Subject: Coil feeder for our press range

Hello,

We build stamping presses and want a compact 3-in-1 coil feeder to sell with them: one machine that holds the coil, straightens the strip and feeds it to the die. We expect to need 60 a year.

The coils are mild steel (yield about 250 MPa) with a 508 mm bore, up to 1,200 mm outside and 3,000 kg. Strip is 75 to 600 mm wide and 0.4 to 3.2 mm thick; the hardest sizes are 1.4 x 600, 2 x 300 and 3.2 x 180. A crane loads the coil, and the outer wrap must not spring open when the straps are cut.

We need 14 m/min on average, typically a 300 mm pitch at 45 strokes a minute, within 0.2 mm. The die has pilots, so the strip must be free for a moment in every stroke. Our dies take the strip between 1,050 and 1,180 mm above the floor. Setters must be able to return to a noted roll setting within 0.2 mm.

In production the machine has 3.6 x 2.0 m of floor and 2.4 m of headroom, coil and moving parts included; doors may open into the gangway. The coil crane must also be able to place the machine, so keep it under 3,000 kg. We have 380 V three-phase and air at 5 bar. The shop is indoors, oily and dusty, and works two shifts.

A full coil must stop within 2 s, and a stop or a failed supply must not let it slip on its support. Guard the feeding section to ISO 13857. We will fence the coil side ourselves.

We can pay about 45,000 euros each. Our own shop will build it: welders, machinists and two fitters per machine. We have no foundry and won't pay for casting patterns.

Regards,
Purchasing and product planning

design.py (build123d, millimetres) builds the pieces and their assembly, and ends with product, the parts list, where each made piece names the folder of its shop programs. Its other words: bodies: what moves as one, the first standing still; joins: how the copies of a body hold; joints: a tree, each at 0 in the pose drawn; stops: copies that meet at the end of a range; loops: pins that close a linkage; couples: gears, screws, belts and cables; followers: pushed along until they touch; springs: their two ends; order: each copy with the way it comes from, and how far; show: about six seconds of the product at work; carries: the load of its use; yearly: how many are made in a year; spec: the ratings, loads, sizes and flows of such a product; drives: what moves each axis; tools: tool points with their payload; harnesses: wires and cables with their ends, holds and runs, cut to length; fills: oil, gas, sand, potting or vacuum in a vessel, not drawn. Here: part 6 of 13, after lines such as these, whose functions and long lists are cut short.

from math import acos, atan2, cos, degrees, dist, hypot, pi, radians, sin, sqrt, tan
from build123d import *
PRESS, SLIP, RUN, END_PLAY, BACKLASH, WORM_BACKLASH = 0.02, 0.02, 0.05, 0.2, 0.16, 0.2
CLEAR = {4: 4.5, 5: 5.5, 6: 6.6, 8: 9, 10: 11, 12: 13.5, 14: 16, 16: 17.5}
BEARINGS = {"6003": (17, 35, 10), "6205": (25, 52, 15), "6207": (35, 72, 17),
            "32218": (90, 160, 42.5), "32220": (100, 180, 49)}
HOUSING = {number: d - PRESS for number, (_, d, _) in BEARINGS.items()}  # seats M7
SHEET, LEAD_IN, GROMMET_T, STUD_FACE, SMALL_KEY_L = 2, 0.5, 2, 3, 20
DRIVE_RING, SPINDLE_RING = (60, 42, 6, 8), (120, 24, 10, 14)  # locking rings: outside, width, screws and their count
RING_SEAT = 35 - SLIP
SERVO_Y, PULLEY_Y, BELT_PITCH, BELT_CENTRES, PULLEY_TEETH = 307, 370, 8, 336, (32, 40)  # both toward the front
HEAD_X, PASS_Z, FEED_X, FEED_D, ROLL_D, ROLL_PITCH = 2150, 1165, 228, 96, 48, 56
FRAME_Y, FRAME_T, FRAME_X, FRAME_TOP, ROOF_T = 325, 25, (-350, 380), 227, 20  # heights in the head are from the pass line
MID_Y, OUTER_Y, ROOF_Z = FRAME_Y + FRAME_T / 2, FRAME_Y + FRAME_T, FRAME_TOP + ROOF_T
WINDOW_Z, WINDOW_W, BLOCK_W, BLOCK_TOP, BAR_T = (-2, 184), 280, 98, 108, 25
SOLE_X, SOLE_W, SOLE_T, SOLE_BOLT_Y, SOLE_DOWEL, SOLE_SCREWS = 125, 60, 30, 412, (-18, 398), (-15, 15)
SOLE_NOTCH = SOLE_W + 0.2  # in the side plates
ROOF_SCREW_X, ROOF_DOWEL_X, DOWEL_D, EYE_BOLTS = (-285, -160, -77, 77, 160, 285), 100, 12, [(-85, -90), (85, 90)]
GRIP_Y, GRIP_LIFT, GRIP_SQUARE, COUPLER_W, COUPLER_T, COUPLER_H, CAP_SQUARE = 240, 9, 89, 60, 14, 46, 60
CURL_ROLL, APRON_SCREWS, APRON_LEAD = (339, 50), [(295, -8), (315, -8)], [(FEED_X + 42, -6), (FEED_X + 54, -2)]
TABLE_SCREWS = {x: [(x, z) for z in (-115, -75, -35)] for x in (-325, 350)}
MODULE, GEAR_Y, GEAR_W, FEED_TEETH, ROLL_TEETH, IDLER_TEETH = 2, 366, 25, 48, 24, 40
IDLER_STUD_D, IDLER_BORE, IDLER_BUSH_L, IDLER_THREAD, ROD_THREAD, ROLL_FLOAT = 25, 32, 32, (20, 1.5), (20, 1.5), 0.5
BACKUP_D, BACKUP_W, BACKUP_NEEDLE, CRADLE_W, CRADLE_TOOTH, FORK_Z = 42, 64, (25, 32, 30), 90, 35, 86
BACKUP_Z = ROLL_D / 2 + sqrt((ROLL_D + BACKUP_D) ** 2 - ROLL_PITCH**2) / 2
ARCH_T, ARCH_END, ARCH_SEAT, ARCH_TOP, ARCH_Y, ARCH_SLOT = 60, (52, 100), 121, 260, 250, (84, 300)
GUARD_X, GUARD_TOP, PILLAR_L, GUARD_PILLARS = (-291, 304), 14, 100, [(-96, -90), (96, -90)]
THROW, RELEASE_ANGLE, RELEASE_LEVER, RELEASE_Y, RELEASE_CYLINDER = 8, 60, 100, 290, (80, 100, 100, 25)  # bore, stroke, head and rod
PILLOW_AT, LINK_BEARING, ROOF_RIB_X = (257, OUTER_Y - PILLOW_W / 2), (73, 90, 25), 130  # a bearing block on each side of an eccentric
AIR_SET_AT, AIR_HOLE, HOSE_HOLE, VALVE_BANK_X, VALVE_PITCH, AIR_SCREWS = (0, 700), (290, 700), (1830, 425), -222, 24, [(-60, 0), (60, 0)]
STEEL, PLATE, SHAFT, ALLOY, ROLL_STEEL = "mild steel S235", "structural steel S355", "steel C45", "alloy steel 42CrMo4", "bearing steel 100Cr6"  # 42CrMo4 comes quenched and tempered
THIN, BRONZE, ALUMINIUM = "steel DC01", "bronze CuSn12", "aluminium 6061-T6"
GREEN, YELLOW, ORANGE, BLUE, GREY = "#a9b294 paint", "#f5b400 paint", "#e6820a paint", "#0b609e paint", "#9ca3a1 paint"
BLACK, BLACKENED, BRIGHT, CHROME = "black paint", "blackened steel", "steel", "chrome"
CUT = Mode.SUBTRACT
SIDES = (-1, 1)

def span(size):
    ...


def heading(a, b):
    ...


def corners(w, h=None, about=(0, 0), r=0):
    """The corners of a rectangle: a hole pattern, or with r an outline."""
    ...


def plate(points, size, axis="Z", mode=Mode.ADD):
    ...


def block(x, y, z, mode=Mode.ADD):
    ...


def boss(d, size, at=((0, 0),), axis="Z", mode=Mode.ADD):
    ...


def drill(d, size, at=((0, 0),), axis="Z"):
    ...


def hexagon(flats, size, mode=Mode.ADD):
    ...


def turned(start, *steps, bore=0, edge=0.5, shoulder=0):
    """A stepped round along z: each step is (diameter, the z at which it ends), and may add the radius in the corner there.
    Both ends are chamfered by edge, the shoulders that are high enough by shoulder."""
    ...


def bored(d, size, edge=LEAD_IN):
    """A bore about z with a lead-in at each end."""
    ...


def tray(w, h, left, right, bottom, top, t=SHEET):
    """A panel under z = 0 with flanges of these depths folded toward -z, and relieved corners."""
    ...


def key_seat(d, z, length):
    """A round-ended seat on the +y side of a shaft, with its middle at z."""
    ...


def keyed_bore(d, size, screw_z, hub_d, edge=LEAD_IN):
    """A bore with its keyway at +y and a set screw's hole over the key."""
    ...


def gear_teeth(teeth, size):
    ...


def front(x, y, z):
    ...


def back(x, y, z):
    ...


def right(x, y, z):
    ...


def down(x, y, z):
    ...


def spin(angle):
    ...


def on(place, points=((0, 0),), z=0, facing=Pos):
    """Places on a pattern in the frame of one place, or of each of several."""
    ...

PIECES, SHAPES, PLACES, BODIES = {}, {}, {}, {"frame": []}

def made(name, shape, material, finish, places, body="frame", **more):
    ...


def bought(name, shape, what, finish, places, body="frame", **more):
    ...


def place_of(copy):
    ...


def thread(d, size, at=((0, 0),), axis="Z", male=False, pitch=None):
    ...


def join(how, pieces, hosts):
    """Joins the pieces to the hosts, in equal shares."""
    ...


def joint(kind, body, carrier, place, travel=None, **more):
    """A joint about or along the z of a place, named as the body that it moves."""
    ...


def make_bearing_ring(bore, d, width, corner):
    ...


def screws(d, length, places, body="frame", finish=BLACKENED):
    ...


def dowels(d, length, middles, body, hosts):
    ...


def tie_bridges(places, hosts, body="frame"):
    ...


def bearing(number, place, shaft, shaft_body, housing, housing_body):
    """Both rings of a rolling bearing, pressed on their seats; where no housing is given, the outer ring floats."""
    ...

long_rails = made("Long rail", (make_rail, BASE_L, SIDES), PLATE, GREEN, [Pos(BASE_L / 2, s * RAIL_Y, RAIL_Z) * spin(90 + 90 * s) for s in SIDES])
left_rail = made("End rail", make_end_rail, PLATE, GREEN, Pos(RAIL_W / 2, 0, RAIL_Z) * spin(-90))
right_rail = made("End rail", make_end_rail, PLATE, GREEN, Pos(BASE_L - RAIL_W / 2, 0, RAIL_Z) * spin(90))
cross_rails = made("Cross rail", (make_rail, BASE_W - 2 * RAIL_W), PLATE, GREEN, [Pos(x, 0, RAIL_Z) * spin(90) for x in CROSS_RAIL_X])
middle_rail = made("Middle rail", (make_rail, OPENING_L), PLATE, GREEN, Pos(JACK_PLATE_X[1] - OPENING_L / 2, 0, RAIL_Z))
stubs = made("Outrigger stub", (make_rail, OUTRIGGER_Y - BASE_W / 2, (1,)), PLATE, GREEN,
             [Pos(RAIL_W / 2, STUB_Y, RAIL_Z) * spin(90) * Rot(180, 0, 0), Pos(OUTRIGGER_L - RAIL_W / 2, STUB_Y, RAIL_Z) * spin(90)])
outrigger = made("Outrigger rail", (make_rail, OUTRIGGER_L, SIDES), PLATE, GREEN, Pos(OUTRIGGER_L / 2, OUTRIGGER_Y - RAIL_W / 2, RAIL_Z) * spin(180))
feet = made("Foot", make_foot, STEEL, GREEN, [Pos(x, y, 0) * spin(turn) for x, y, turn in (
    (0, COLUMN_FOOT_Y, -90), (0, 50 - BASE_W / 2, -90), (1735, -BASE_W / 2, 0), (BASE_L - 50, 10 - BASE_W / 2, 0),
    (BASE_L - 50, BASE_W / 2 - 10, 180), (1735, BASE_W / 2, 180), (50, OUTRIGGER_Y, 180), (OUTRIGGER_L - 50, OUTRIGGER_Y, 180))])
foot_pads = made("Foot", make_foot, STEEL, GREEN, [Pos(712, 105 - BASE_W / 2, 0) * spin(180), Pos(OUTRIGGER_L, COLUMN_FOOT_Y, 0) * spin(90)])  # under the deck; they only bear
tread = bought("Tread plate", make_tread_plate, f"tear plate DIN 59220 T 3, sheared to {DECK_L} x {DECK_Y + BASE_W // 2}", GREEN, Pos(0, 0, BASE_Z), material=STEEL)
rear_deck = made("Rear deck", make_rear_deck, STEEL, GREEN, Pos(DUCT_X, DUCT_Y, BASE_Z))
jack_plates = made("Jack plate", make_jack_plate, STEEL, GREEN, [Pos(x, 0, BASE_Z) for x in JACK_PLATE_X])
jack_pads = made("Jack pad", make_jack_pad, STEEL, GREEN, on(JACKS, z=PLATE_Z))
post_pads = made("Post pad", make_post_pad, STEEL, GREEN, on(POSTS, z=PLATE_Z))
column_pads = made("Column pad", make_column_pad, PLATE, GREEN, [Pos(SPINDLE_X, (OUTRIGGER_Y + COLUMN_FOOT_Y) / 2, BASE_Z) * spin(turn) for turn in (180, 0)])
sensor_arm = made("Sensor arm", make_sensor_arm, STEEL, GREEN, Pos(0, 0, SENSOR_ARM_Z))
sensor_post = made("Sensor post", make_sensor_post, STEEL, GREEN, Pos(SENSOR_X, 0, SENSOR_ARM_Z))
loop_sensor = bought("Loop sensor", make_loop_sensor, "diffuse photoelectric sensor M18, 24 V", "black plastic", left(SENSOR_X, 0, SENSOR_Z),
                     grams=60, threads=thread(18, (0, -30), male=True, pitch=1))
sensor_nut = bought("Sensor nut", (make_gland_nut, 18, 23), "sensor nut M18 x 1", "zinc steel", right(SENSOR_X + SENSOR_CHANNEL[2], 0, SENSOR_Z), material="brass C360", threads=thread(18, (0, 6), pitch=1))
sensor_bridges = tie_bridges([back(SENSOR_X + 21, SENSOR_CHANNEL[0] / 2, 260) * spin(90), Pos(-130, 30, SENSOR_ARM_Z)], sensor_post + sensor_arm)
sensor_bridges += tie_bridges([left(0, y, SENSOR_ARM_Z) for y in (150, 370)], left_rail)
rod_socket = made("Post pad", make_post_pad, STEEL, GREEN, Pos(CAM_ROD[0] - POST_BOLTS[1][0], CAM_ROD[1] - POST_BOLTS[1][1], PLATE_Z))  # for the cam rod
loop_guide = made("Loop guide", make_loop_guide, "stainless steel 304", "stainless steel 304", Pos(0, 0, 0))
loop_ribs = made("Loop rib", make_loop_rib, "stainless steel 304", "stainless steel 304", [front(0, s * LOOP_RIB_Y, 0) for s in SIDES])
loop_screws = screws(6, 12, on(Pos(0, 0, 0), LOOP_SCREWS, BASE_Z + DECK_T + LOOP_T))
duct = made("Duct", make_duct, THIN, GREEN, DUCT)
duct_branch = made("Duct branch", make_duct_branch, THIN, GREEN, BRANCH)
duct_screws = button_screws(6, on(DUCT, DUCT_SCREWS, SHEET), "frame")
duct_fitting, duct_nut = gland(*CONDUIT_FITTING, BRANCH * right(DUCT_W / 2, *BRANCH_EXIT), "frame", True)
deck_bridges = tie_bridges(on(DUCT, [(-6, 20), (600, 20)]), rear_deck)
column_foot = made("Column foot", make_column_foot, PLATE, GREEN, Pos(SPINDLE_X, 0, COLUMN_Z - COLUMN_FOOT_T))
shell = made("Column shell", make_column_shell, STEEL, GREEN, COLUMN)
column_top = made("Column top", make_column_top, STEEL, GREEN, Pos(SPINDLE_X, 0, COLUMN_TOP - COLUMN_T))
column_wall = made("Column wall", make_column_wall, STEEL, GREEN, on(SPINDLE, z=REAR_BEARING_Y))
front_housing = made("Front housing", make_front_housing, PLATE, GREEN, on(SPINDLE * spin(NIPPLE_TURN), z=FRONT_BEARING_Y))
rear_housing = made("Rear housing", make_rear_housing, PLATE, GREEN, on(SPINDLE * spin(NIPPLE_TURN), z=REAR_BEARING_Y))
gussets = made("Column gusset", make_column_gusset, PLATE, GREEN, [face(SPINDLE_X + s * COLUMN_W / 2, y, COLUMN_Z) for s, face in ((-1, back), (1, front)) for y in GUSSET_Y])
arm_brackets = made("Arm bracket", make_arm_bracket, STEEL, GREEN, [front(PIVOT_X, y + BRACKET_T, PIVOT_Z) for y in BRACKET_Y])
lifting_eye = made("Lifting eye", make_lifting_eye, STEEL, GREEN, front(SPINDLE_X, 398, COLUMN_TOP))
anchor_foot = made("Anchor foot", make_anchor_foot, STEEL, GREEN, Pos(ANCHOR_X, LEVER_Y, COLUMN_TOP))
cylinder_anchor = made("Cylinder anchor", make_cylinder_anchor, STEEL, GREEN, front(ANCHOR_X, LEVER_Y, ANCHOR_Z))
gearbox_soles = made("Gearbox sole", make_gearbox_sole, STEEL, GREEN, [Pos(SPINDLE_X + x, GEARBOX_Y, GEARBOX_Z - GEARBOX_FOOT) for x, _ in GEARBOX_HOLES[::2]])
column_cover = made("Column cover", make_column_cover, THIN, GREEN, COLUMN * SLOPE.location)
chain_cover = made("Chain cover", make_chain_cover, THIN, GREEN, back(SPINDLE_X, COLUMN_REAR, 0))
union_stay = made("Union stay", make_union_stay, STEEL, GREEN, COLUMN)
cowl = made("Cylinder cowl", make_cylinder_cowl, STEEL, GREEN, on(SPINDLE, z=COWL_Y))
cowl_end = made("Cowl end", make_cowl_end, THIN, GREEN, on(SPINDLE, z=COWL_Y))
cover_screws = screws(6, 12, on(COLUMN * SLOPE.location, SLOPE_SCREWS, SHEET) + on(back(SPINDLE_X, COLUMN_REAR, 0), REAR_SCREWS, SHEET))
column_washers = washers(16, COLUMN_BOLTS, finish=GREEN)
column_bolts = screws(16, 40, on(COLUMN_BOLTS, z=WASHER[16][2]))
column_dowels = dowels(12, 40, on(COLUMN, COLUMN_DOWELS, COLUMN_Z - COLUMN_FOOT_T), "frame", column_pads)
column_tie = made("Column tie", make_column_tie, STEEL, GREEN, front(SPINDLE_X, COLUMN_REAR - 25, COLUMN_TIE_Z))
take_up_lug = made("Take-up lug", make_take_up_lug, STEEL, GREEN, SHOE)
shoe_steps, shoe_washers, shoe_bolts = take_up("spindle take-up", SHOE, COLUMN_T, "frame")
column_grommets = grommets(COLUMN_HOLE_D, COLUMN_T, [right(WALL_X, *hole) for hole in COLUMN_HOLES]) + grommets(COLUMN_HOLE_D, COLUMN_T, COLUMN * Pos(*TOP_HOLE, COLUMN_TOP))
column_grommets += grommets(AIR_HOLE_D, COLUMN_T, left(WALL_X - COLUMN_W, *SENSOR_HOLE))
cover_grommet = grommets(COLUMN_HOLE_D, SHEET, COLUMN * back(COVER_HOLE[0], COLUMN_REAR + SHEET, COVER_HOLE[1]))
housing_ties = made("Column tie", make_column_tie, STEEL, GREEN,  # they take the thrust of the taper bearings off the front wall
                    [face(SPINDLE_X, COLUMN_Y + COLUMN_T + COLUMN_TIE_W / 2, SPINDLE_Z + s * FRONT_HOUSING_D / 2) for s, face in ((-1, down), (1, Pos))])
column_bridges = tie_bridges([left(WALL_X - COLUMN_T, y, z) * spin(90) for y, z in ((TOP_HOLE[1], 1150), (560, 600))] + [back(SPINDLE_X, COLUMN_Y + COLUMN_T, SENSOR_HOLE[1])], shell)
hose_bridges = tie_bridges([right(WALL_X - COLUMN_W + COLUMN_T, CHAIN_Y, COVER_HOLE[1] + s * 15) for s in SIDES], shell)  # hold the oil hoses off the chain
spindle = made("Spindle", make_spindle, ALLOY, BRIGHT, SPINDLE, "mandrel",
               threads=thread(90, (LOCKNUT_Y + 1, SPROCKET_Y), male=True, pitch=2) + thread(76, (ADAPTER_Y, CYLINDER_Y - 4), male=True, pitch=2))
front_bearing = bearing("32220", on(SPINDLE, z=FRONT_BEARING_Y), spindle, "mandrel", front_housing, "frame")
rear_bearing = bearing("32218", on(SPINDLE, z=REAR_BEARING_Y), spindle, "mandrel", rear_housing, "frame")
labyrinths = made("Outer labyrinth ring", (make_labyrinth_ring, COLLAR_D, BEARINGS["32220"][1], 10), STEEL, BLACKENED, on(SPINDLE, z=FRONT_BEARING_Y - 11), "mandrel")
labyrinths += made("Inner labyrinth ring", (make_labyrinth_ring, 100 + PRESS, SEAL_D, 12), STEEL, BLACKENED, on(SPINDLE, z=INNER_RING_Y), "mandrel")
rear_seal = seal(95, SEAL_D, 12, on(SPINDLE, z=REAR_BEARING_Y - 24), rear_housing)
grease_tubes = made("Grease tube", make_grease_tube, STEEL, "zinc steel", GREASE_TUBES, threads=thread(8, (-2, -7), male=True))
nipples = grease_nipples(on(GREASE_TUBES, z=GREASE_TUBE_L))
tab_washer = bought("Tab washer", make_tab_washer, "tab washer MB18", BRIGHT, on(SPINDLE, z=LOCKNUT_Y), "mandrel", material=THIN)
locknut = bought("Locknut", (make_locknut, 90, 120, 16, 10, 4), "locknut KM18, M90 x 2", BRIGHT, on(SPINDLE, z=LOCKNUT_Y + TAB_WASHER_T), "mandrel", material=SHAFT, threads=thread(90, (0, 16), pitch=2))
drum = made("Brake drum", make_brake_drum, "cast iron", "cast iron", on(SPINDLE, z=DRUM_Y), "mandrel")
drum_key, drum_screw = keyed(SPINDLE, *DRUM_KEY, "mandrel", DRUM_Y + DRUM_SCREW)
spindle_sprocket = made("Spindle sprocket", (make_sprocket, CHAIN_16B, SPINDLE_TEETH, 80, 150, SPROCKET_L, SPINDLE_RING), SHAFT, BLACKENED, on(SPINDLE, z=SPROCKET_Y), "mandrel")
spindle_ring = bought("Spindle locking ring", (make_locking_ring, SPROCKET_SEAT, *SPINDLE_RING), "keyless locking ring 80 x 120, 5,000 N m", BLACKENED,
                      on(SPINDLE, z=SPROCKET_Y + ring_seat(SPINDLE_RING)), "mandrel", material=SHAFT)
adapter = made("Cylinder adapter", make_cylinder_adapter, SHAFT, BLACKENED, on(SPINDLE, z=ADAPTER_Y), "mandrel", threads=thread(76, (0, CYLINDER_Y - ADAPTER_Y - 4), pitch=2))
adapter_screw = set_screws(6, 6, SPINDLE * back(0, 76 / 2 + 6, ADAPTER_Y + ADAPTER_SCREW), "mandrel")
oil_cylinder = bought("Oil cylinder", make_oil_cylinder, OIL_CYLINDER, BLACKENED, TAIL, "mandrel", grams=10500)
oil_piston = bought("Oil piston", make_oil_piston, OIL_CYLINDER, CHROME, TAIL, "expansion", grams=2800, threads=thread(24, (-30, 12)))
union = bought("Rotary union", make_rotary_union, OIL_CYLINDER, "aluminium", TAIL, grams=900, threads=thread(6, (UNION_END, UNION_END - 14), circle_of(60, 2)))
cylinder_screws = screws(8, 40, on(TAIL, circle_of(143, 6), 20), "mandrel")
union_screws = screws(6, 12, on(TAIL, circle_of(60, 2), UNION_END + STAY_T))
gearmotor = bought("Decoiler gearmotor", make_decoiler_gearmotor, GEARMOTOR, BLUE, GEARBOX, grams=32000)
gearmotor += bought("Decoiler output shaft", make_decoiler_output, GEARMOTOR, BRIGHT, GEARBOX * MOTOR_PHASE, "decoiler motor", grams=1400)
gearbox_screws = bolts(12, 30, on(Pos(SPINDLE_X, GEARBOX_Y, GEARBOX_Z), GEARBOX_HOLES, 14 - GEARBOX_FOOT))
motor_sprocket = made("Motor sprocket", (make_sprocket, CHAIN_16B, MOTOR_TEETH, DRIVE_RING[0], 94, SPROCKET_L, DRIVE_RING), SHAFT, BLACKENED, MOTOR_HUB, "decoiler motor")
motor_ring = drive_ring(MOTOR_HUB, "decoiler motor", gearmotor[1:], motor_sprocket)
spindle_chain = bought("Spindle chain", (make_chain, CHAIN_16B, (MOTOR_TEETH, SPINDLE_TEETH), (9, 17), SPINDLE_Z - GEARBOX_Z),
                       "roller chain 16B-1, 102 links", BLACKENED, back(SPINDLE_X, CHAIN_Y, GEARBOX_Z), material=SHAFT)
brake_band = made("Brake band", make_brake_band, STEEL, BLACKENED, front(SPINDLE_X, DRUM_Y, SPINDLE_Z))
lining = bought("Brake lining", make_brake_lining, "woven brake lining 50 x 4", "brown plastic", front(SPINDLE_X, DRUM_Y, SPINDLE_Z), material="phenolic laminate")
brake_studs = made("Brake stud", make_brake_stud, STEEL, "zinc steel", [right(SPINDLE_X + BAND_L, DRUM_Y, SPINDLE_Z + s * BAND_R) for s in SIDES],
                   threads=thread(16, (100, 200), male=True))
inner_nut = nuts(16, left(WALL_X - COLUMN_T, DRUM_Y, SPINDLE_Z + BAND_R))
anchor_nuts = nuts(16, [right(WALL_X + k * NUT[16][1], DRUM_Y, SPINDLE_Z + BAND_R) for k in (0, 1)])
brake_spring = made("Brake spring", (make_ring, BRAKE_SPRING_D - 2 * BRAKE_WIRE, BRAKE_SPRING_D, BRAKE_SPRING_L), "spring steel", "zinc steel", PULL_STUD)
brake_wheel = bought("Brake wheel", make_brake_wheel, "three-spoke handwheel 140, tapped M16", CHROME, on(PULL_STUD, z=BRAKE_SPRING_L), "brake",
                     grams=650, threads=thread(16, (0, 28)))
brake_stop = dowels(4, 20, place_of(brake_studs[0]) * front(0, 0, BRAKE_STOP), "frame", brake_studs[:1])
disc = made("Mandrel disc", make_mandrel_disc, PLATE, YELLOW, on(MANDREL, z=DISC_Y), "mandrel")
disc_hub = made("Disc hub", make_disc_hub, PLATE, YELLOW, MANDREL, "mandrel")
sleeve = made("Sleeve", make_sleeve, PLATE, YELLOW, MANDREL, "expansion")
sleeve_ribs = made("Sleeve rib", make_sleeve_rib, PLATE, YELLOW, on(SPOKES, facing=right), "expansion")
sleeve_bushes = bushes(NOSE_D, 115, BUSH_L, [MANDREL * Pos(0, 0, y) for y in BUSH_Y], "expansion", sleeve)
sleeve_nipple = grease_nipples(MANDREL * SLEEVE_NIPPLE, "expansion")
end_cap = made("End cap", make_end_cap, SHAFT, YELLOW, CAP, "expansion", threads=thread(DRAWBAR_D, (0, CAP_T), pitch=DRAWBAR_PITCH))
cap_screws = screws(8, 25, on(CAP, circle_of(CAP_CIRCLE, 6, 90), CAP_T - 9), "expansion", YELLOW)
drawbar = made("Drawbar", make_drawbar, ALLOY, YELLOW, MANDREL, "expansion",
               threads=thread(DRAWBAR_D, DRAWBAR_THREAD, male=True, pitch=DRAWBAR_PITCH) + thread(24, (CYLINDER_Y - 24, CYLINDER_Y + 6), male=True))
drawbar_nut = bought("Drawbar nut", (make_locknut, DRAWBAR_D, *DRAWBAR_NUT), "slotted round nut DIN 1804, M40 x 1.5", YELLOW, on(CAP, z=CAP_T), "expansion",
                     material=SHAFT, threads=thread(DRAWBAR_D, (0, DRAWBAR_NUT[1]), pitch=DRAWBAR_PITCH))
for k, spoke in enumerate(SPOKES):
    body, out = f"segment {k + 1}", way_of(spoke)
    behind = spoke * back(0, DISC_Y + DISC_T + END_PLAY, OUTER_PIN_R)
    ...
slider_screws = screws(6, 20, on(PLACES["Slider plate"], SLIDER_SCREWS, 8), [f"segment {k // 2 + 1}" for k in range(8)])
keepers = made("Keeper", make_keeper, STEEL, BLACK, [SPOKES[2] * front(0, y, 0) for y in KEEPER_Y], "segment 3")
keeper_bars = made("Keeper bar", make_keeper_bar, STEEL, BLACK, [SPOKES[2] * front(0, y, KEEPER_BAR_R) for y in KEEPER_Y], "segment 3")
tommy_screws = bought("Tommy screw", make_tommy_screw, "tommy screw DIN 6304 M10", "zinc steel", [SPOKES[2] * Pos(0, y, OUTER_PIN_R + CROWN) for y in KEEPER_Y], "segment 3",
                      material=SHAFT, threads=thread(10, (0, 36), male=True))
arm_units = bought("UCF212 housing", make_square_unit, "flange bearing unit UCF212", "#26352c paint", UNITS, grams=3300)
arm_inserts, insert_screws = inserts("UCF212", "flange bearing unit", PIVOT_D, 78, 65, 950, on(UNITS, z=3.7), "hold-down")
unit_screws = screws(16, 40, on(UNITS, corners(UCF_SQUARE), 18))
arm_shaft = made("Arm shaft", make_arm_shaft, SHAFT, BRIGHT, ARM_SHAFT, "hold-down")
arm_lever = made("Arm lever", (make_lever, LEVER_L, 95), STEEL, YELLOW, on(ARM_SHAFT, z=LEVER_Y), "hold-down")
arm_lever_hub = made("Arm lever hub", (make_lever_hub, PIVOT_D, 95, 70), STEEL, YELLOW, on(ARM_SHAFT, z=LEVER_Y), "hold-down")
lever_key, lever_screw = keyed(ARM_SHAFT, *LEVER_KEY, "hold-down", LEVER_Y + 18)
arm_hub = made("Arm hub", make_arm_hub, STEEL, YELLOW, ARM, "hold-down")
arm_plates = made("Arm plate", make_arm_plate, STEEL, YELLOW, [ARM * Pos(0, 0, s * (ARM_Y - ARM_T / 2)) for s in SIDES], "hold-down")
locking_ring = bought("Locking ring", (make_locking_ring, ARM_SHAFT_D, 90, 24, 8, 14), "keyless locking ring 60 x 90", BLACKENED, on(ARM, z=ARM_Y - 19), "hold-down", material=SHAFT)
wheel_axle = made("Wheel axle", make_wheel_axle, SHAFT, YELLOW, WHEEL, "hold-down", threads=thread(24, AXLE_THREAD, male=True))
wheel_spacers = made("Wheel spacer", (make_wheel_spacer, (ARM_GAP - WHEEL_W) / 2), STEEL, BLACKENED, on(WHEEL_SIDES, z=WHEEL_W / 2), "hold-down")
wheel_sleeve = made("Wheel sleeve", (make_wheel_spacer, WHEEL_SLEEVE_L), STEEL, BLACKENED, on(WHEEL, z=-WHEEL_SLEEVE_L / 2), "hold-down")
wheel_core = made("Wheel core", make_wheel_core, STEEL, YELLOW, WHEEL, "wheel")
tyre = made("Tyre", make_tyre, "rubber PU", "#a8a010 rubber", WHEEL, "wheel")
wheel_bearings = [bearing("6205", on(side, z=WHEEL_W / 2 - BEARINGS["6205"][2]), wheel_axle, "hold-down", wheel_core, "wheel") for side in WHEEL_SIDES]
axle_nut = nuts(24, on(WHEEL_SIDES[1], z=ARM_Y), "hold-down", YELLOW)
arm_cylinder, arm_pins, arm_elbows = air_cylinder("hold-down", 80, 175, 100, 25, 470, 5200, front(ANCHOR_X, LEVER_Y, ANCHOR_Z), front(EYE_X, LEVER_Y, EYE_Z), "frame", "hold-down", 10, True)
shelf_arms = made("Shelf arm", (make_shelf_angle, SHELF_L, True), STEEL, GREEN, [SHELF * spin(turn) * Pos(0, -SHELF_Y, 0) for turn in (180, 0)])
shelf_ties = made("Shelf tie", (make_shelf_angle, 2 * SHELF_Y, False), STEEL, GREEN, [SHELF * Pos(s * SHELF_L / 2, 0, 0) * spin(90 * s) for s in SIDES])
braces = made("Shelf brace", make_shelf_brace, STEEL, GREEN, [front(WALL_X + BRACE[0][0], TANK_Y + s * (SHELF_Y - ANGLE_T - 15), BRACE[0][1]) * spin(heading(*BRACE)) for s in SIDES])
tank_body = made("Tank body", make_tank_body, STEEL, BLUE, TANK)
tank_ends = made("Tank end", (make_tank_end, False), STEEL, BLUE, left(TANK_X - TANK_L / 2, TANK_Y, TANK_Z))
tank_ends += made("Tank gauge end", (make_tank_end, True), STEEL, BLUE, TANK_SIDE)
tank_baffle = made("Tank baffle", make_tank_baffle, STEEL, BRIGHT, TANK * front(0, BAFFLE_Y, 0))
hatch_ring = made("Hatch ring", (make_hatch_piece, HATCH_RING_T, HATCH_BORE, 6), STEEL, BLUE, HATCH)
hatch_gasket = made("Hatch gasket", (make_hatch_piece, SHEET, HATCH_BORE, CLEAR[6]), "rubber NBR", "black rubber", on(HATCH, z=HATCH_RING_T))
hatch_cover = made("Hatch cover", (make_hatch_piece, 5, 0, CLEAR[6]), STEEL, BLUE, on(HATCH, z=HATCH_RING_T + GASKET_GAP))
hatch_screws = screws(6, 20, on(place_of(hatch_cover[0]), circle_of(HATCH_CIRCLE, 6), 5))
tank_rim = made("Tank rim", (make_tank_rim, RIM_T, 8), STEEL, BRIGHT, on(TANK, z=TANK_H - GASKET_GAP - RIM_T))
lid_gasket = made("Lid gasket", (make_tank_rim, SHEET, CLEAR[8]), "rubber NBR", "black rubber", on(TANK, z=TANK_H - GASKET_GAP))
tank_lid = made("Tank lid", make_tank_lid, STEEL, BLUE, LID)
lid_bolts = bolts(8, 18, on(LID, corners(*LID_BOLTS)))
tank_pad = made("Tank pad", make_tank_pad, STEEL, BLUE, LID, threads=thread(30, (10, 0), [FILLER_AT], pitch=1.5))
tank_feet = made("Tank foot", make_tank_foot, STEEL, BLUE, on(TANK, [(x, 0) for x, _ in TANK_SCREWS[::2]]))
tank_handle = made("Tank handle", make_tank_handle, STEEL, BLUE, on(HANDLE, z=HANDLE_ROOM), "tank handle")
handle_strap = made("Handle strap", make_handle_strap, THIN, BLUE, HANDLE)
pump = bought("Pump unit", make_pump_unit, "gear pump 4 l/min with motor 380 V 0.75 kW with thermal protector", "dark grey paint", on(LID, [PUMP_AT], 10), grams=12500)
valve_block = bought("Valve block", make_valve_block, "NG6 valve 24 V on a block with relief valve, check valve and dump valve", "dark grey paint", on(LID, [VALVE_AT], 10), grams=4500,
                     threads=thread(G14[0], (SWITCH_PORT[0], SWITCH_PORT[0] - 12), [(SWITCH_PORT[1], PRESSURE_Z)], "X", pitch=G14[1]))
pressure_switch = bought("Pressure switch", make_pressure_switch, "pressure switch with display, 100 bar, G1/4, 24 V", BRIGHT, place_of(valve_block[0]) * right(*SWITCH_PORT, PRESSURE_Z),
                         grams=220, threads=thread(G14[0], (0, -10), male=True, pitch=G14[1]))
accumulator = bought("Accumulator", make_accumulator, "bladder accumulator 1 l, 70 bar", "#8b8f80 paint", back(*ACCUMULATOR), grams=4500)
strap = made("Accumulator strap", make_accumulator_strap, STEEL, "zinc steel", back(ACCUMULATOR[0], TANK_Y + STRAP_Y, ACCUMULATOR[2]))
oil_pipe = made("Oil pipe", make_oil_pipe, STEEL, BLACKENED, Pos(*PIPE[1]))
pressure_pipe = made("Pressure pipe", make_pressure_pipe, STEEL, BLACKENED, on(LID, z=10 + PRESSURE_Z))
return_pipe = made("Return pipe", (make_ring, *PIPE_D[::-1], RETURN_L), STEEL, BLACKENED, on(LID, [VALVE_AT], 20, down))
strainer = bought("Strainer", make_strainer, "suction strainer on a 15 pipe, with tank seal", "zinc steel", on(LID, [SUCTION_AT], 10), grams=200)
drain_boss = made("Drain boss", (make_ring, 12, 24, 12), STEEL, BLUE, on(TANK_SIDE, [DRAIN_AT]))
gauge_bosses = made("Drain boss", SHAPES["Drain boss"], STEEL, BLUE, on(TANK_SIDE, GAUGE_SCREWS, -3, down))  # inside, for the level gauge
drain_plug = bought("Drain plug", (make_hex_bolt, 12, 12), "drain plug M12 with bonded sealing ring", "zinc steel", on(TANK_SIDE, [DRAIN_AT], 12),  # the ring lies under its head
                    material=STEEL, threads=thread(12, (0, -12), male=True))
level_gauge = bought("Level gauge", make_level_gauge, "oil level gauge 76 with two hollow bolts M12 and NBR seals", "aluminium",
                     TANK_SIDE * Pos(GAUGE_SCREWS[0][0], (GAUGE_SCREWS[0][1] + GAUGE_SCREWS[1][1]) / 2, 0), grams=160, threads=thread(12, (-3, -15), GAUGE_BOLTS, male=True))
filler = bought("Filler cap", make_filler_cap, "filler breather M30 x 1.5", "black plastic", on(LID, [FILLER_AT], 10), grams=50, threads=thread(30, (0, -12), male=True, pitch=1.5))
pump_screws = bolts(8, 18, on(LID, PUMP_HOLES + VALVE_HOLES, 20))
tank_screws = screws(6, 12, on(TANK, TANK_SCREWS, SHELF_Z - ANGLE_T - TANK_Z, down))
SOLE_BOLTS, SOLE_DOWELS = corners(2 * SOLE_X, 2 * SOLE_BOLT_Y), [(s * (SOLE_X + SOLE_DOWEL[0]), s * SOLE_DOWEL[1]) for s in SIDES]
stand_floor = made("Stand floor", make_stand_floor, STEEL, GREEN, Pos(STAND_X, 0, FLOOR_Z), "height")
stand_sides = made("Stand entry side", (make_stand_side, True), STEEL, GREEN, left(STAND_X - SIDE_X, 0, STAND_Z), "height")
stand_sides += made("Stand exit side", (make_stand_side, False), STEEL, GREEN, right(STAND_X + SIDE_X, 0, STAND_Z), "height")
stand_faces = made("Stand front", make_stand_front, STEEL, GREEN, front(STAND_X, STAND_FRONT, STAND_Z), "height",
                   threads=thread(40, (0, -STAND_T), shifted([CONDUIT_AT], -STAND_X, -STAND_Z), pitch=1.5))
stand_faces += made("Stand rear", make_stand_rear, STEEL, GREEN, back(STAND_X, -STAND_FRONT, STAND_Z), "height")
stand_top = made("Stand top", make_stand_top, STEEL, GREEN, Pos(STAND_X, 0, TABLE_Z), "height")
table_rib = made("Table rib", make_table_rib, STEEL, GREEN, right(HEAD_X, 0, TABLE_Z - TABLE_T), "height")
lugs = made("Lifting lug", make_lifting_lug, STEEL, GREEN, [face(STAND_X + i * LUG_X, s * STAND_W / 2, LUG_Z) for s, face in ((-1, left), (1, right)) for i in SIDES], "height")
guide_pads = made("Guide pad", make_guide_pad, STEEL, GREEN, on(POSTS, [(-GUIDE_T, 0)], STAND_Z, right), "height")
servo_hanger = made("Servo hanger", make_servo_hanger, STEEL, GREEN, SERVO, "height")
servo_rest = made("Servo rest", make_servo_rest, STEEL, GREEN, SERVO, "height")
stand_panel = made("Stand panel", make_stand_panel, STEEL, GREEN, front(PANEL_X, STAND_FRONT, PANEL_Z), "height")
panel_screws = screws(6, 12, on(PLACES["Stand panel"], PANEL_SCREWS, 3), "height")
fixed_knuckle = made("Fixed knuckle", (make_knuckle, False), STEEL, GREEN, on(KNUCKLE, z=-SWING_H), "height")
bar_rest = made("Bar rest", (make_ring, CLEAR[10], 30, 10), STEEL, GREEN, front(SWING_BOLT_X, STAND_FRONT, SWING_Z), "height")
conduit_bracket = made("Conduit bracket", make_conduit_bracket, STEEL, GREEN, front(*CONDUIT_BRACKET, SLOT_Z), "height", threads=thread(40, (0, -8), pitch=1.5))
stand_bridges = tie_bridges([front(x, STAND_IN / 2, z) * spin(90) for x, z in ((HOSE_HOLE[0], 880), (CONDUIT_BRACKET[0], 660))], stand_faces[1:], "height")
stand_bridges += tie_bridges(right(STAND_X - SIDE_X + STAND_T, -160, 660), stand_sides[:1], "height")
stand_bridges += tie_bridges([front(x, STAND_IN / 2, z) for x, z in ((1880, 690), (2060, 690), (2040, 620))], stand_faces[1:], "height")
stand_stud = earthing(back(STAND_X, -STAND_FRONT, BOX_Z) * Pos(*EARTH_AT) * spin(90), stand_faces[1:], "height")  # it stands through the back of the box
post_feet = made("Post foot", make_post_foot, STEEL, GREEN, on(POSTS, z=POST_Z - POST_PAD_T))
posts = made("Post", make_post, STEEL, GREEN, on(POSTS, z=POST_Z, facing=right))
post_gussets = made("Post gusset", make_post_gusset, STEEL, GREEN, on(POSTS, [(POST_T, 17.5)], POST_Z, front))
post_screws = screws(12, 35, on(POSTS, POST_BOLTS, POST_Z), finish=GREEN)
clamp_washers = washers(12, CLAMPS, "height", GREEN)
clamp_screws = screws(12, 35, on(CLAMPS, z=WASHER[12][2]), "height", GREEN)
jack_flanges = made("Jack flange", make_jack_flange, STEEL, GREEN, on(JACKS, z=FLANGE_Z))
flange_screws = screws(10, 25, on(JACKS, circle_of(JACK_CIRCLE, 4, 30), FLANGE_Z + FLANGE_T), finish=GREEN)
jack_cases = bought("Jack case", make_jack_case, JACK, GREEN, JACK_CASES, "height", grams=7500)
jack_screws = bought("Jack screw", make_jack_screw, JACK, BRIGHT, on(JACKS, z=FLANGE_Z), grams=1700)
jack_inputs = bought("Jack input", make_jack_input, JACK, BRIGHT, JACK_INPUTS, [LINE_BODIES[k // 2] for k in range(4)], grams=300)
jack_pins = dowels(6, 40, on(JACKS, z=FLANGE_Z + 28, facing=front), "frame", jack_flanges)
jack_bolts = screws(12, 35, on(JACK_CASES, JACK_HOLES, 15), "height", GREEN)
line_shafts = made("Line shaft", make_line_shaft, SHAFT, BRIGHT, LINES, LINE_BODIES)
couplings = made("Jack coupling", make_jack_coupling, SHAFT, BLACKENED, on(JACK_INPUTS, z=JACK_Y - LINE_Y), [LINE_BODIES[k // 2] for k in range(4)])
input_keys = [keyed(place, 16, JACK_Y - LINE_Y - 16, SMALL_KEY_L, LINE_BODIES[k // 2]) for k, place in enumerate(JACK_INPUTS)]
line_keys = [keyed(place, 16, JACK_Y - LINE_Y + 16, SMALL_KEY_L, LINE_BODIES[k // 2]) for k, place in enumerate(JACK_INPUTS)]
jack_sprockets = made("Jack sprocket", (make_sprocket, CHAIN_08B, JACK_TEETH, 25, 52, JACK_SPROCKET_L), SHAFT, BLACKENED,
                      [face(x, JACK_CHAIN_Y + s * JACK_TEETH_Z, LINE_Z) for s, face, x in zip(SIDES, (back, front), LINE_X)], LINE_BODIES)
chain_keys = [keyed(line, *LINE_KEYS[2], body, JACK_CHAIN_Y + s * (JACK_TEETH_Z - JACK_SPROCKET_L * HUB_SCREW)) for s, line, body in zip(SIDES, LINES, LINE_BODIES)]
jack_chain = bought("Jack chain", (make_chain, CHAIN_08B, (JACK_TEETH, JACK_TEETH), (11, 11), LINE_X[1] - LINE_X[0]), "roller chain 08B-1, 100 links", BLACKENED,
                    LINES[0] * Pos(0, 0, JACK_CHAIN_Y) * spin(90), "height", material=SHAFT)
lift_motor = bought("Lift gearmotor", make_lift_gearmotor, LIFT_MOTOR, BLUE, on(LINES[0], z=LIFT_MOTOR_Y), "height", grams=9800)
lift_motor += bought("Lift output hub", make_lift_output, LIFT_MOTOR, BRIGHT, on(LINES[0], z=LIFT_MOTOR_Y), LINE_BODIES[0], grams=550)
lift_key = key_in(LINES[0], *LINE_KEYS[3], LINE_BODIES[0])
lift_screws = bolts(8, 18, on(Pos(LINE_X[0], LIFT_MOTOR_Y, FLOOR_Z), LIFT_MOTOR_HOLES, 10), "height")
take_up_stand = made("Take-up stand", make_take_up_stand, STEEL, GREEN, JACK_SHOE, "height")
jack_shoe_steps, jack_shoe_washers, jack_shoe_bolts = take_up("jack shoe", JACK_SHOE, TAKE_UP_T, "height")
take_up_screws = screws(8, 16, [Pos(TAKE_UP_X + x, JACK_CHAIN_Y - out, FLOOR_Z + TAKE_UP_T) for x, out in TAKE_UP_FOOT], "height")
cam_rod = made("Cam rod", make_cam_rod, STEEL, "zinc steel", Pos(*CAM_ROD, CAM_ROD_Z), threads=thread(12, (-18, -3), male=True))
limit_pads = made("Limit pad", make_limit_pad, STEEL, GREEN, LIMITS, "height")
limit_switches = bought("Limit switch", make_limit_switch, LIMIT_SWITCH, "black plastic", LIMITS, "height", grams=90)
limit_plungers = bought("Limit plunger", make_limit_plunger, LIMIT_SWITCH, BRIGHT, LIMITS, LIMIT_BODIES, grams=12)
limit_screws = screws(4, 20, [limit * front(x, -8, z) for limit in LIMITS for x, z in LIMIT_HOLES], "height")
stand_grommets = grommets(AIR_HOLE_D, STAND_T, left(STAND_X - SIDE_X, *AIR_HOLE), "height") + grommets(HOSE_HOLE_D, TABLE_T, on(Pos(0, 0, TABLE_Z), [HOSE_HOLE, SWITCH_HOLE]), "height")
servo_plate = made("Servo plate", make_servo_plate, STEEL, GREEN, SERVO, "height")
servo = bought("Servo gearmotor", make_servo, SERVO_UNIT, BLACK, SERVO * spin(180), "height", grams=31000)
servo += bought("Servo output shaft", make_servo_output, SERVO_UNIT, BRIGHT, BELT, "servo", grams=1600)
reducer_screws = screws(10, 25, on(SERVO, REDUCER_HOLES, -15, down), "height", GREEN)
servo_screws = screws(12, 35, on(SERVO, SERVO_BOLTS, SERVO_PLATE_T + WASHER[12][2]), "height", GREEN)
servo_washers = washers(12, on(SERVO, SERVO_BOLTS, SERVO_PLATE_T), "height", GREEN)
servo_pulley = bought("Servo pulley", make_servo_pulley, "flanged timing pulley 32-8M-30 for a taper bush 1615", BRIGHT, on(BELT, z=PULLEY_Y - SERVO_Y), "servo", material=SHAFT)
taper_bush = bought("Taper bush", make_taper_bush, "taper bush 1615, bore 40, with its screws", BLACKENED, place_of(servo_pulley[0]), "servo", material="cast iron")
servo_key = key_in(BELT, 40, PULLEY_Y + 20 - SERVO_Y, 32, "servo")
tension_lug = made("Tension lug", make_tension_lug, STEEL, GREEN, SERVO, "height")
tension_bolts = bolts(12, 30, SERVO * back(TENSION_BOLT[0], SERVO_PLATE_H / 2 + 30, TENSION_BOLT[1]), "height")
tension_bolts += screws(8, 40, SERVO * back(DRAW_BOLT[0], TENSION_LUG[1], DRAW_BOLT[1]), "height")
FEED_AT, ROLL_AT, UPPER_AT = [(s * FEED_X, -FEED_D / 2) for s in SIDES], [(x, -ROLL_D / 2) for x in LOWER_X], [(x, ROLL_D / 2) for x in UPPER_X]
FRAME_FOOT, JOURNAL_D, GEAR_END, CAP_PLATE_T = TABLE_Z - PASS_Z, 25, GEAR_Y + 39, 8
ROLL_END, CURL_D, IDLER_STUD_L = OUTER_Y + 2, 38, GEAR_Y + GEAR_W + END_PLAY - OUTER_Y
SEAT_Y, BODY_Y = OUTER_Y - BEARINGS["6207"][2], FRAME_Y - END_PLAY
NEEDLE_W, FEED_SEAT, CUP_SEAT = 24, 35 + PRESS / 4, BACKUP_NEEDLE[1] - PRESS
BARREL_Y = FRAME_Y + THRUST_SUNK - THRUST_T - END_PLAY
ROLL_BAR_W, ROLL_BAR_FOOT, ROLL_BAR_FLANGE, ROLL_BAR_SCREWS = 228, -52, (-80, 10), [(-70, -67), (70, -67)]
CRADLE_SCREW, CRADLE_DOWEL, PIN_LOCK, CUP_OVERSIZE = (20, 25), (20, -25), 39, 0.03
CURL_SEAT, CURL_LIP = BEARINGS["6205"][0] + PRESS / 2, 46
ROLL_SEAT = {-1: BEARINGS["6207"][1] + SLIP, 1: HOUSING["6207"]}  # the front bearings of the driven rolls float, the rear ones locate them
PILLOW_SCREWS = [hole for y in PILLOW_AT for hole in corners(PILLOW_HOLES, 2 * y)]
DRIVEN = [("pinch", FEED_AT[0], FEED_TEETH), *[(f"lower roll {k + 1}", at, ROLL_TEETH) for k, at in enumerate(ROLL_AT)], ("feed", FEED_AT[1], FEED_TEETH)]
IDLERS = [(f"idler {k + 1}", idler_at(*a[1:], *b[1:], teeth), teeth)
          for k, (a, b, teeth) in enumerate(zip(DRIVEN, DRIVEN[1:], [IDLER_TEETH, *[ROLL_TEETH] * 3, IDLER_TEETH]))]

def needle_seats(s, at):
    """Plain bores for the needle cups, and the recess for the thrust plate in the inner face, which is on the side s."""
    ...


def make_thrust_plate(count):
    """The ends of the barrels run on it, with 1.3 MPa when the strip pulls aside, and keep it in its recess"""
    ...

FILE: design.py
def make_side_plate(s):
    """Seen from the front; s is -1 for the front plate and 1 for the rear one, which carries the gears."""
    with BuildPart() as p:
        block(FRAME_X, (FRAME_FOOT, FRAME_TOP), FRAME_T)
        for x, width, r in ((-FEED_X, BLOCK_W, 5), (0, WINDOW_W, 5), (FEED_X, BLOCK_W, 5)):
            plate(corners(width + 0.1, WINDOW_Z[1] - WINDOW_Z[0], (x, sum(WINDOW_Z) / 2), r), FRAME_T, mode=CUT)
        drill(ROLL_SEAT[s], FRAME_T, FEED_AT)  # housing seat 6207
        with Locations(*on(Pos(0, 0, 0), FEED_AT, s * FRAME_T / 2, Pos if s > 0 else down)):
            CounterSinkHole(ROLL_SEAT[s] / 2, ROLL_SEAT[s] / 2 + LEAD_IN, 2 * LEAD_IN, 90)
        drill(6, FRAME_T, [hole for at in FEED_AT for hole in corners(CAP_SQUARE, about=at)])
        drill(HOUSING["6205"], (s * FRAME_T / 2, s * (FRAME_T / 2 - BEARINGS["6205"][2])), [CURL_ROLL])  # housing seat 6205
        drill(CURL_LIP, FRAME_T, [CURL_ROLL])
        drill(CLEAR[6], FRAME_T, APRON_SCREWS)
        drill(10, FRAME_T, sum(TABLE_SCREWS.values(), []))
        drill(12, (FRAME_TOP - 38, FRAME_TOP), [(x, 0) for x in ROOF_SCREW_X], "Y")
        drill(DOWEL_D, (FRAME_TOP - 24, FRAME_TOP), [(i * ROOF_DOWEL_X, 0) for i in SIDES], "Y")
        for x in (-SOLE_X, SOLE_X):
            block((x - SOLE_NOTCH / 2, x + SOLE_NOTCH / 2), (FRAME_FOOT, FRAME_FOOT + SOLE_T), FRAME_T, CUT)
            drill(10, (FRAME_FOOT, FRAME_FOOT + SOLE_T + 28), [(x + u, 0) for u in SOLE_SCREWS], "Y")
        if s > 0:
            drill(IDLER_THREAD[0], FRAME_T, [at for _, at, _ in IDLERS])
            drill(6, FRAME_T, GUARD_PILLARS)
            needle_seats(s, ROLL_AT)
        else:
            plate(corners(ROLL_BAR_W, -2 * ROLL_BAR_FOOT, r=5), FRAME_T, mode=CUT)
            drill(10, FRAME_T, ROLL_BAR_SCREWS)
    return p.part


def make_head_sole():
    holes = [(x, s * MID_Y) for x in SOLE_SCREWS for s in SIDES]
    with BuildPart() as p:
        block(SOLE_W, 2 * SOLE_BOLT_Y + 36, (0, SOLE_T))
        drill(CLEAR[12], (0, SOLE_T), [(0, s * SOLE_BOLT_Y) for s in SIDES])
        drill(DOWEL_D, (0, SOLE_T), [SOLE_DOWEL])
        drill(CLEAR[10], (0, SOLE_T), holes)
        drill(18, (0, 11), holes)
        drill(8, (0, SOLE_T), [CRADLE_SCREW])
        drill(6, (0, SOLE_T), [CRADLE_DOWEL])
    return p.part


def make_head_roof():
    with BuildPart() as p:
        block(600, 2 * OUTER_Y, (-ROOF_T, 0))
        drill(CLEAR[12], (-ROOF_T, 0), [(x, s * MID_Y) for x in ROOF_SCREW_X for s in SIDES])
        drill(DOWEL_D, (-ROOF_T, 0), corners(2 * ROOF_DOWEL_X, 2 * MID_Y))
        drill(16, (-ROOF_T, 0), EYE_BOLTS)
        drill(32, (-ROOF_T, 0), corners(2 * FEED_X, 2 * GRIP_Y))
        drill(8, (-ROOF_T, 0), [hole for at in corners(2 * FEED_X, 2 * GRIP_Y) for hole in corners(GRIP_SQUARE, about=at)])  # ISO cylinder 100
        drill(6, (-ROOF_T, 0), [(VALVE_BANK_X, y) for y, _ in AIR_SCREWS])
        drill(12, (-ROOF_T, 0), PILLOW_SCREWS)
        plate(corners(*ARCH_SLOT, r=15), (-ROOF_T, 0), mode=CUT)
        for s in SIDES:
            plate(corners(140, 32, (0, s * RELEASE_Y), 10), (-ROOF_T, 0), mode=CUT)
    return p.part


def make_roof_rib():  # beside the bearing blocks
    side = [(FRAME_Y - 5, 0), (FRAME_Y - 5, 20), (200, 60)]
    with BuildPart() as p:
        plate(side + [(-y, z) for y, z in side[::-1]], 16)
    return p.part


def make_apron():
    with BuildPart() as p:
        plate([(FEED_X + 42, -14), (412, -14), (412, -2), *APRON_LEAD[::-1]], 2 * FRAME_Y, "Y")
        for s in SIDES:
            drill(6, (s * FRAME_Y, s * (FRAME_Y - 18)), APRON_SCREWS, "Y")
    return p.part


def make_feed_roll(driven=False):
    """The lower rolls have room for a gear behind, and for the pulley in front."""
    nose, tail = ([(RING_SEAT, -OUTER_Y - 6), (34, -OUTER_Y)], [(34, GEAR_Y, 1), (30 - SLIP, GEAR_END)]) if driven else ([], [])
    steps = [(FEED_SEAT, ROLL_FLOAT * driven - SEAT_Y, 1), (44, -FRAME_Y + 5, 3), (FEED_D, FRAME_Y - 5, 3), (44, SEAT_Y, 1), (FEED_SEAT, OUTER_Y)]
    with BuildPart() as p:
        turned(-PULLEY_Y - DRIVE_RING[1] if driven else -OUTER_Y, *nose, *steps, *tail, edge=1, shoulder=1.5)  # shaft seat 6207
        if driven:
            key_seat(30, GEAR_Y + 20, 32)
    return p.part


def end_grease_way(end, z, d):
    """From a nipple M8 in the end of a shaft to the +x side of its journal at z"""
    s = 1 if end > z else -1
    drill(8, (end, end - s * 12))
    drill(6, (end, z - s * 3))
    drill(3, (0, d), [(0, z)], "X")


def make_straightening_roll(driven):
    rear = [(JOURNAL_D, GEAR_Y, 1), (20 - SLIP, GEAR_END)] if driven else [(JOURNAL_D, ROLL_END)]
    with BuildPart() as p:
        turned(-ROLL_END, (JOURNAL_D, -BARREL_Y, 1), (ROLL_D, BARREL_Y, 1), *rear, edge=1, shoulder=1)
        if driven:
            key_seat(20, GEAR_Y + 20, 32)
    return p.part


def make_curl_roll():
    end = FRAME_Y + BEARINGS["6205"][2]
    with BuildPart() as p:
        turned(-end, (CURL_SEAT, -FRAME_Y, 1), (31, 3 - FRAME_Y, 1), (CURL_D, FRAME_Y - 3, 1), (31, FRAME_Y, 1), (CURL_SEAT, end), shoulder=0.5)
    return p.part


def make_bearing_cap():
    with BuildPart() as p:
        plate(corners(BLOCK_W + 20, 86, r=4), (0, CAP_PLATE_T))
        drill(60, (0, CAP_PLATE_T))
        drill(CLEAR[6], (0, CAP_PLATE_T), corners(CAP_SQUARE))
    return p.part


def make_roll_gear(teeth, bore, hub_d):
    with BuildPart() as p:
        turned(0, (hub_d, GEAR_END - GEAR_Y))
        gear_teeth(teeth, (0, GEAR_W))
        keyed_bore(bore, (0, GEAR_END - GEAR_Y), 31, hub_d, 1)
    return p.part


def make_idler_gear(teeth):
    with BuildPart() as p:
        turned(OUTER_Y + 0.1 - GEAR_Y, (40, GEAR_W - 1))
        gear_teeth(teeth, (0, GEAR_W))
        bored(IDLER_BORE, (OUTER_Y + 0.1 - GEAR_Y, GEAR_W))
    return p.part


def make_idler_stud():
    """The first idler bends it by 210 N m at most: 136 MPa. Drawn up to 60 kN, its shoulder stays shut to 300 N m"""
    with BuildPart() as p:
        turned(-24, (IDLER_THREAD[0], -3), (17.7, 0), (IDLER_STUD_D, IDLER_STUD_L + 7), edge=1.5)
        hexagon(32, (IDLER_STUD_L, IDLER_STUD_L + 7))
        end_grease_way(IDLER_STUD_L + 7, 25, IDLER_STUD_D)
    return p.part


def make_guard_pillar():
    with BuildPart() as p:
        turned(-12, (6, 1))
        hexagon(10, (0, PILLAR_L))
        drill(6, (PILLAR_L - 14, PILLAR_L))
    return p.part


def make_gear_guard():
    """Over the gears, seen from the rear; it stands on the table, and lifts out through the rear of the hood"""
    depth = PILLAR_L + SHEET
    with BuildPart() as p:
        with BuildPart(mode=Mode.PRIVATE) as shell:
            tray(GUARD_X[1] - GUARD_X[0], GUARD_TOP - FRAME_FOOT, depth - 1, depth - 1, 0, depth + OUTER_Y - GEAR_Y)
        add(Pos(-sum(GUARD_X) / 2, (GUARD_TOP + FRAME_FOOT) / 2, 0) * shell.part)
        drill(CLEAR[6], (-SHEET, 0), GUARD_PILLARS)
    return p.part


def make_backup_roller():
    with BuildPart() as p:
        turned(-BACKUP_W / 2, (BACKUP_D, BACKUP_W / 2), edge=1)
        bored(CUP_SEAT, BACKUP_W)
    return p.part

def make_cradle(rollers_x, half, root, foot, prop, screws_at, dowels_at):
    """A comb with a forked tooth for each back-up roller; y counts from the pass line. The lower one has a prop that stands over the table's rib"""
    r = CRADLE_TOOTH / 2
    with BuildPart() as p:
        teeth = [corner for x in rollers_x for corner in ((x - r, root, 8.5), (x - r, BACKUP_Z), (x + r, BACKUP_Z), (x + r, root, 8.5))]
        edge = [(-half, root), *teeth, (half, root)] if half > rollers_x[-1] + r else teeth[1:-1]
        middle = [(20, foot, 10.5), (20, foot + prop), (-20, foot + prop), (-20, foot, 10.5)] if prop else []
        plate([*edge, (half, foot), *middle, (-half, foot)], CRADLE_W)
        boss(CRADLE_TOOTH, CRADLE_W, [(x, BACKUP_Z) for x in rollers_x])
        block(2 * half, (0, root), BACKUP_W + 2 * END_PLAY, CUT)
        drill(BACKUP_NEEDLE[0], CRADLE_W, [(x, BACKUP_Z) for x in rollers_x])
        drill(6, (0, BACKUP_Z), [(x, PIN_LOCK) for x in rollers_x], "Y")
        drill(CLEAR[8], (root, foot), screws_at, "Y")
        drill(6, (root, foot), dowels_at, "Y")
    return p.part


HEAD = Pos(HEAD_X, 0, PASS_Z)
FACES = [(-1, front), (1, back)]


def in_head(points, y, faces=FACES):
    """Places that face outward, y from the middle, on both sides of the head."""
    return [HEAD * face(x, s * y, z) for s, face in faces for x, z in points]


side_plates = made("Front side plate", (make_side_plate, -1), PLATE, GREEN, HEAD * front(0, -MID_Y, 0), "height")
side_plates += made("Rear side plate", (make_side_plate, 1), PLATE, GREEN, HEAD * front(0, MID_Y, 0), "height",
                    threads=thread(IDLER_THREAD[0], span(FRAME_T), [at for _, at, _ in IDLERS], pitch=IDLER_THREAD[1]))
head_bridges = tie_bridges([back(HOSE_HOLE[0], OUTER_Y, PASS_Z + z) * spin(90) for z in (70, 190)], side_plates[1:], "height")
soles = made("Head sole", make_head_sole, STEEL, GREEN, [HEAD * Pos(s * SOLE_X, 0, FRAME_FOOT) * spin(90 - 90 * s) for s in SIDES], "height")
sole_dowels = dowels(DOWEL_D, 40, on(HEAD, SOLE_DOWELS, FRAME_FOOT), "height", stand_top)
sole_screws = screws(10, 40, on(PLACES["Head sole"], [(x, s * MID_Y) for x in SOLE_SCREWS for s in SIDES], 11, down), "height")
sole_bolts = screws(12, 50, on(HEAD, SOLE_BOLTS, FRAME_FOOT + SOLE_T), "height")
roof = made("Head roof", make_head_roof, PLATE, GREEN, on(HEAD, z=ROOF_Z), "height")
roof_ribs = made("Roof rib", make_roof_rib, PLATE, GREEN, [HEAD * right(s * ROOF_RIB_X, 0, ROOF_Z) for s in SIDES], "height")
join("weld", roof_ribs, roof)
roof_screws = screws(12, 50, on(HEAD, [(x, s * MID_Y) for x in ROOF_SCREW_X for s in SIDES], ROOF_Z), "height")
roof_dowels = dowels(DOWEL_D, 40, on(HEAD, corners(2 * ROOF_DOWEL_X, 2 * MID_Y), FRAME_TOP), "height", side_plates)
apron = made("Apron", make_apron, SHAFT, BLACKENED, HEAD, "height")
apron_screws = screws(6, 35, in_head(APRON_SCREWS, OUTER_Y), "height")
curl_roll = made("Curl roll", make_curl_roll, ROLL_STEEL, CHROME, in_head([CURL_ROLL], 0, FACES[1:]), "curl roll")
curl_bearings = [bearing("6205", place, curl_roll, "curl roll", [host], "height") for place, host in zip(in_head([CURL_ROLL], FRAME_Y), side_plates)]
joint("hinge", "curl roll", "height", place_of(curl_roll[0]))  # at a fixed height, it only turns down a rising strip end; the exit adjuster sets the curl

# The train runs from the feed roll back to the pinch roll; each gear is turned so that it meshes with the one before.
TRAIN, AXLES = [DRIVEN[-1]] + [wheel for pair in zip(IDLERS[::-1], DRIVEN[-2::-1]) for wheel in pair], {}
phase = 0
for before, (body, (x, z), teeth) in zip([None] + TRAIN, TRAIN):
    if before:
        line = heading((-before[1][0], before[1][1]), (-x, z))
        phase = (line + 180 + 180 / teeth - (phase - line) * before[2] / teeth) % (360 / teeth)
    AXLES[body] = HEAD * back(x, 0, z) * spin(phase)
    joint("hinge", body, "height", AXLES[body] * Pos(0, 0, GEAR_Y if body.startswith("idler") else 0))

GRIPS, LOWER = ["pinch", "feed"], [body for body, _, _ in DRIVEN[1:-1]]
feed_rolls = made("Lower feed roll", (make_feed_roll, True), ROLL_STEEL, CHROME, [AXLES[body] for body in GRIPS], GRIPS)
feed_bearings = [[bearing("6207", HEAD * front(x, ROLL_FLOAT - SEAT_Y, z), [roll], body, [], "height"), bearing("6207", HEAD * back(x, SEAT_Y, z), [roll], body, side_plates[1:], "height")]
                 for roll, body, (x, z) in zip(feed_rolls, GRIPS, FEED_AT)]
bearing_caps = made("Bearing cap", make_bearing_cap, STEEL, BLACKENED, in_head(FEED_AT, OUTER_Y), "height")
bearing_cap_screws = screws(6, 20, on(PLACES["Bearing cap"], corners(CAP_SQUARE), CAP_PLATE_T), "height")
lower_rolls = made("Lower straightening roll", (make_straightening_roll, True), ROLL_STEEL, CHROME, [AXLES[body] for body in LOWER], LOWER)


def needles(points, body, hosts):
    """Greased for life. They are pressed in and drawn out from the outer face."""
    names = bought("Needle bearing", (make_bearing_ring, JOURNAL_D + 0.04, BACKUP_NEEDLE[1] + CUP_OVERSIZE, NEEDLE_W, 0.8), "sealed drawn cup needle bearing HK2524-2RS, 25 x 32 x 24", BRIGHT,
                   in_head(points, OUTER_Y - NEEDLE_W), body, grams=40)
    join("press", names, hosts)
    return names


def thrust_plates(bank, points, body):
    return made(f"{bank} thrust plate", (make_thrust_plate, len(points)), BRONZE, "bronze", in_head([(0, points[0][1])], BARREL_Y + END_PLAY), body)
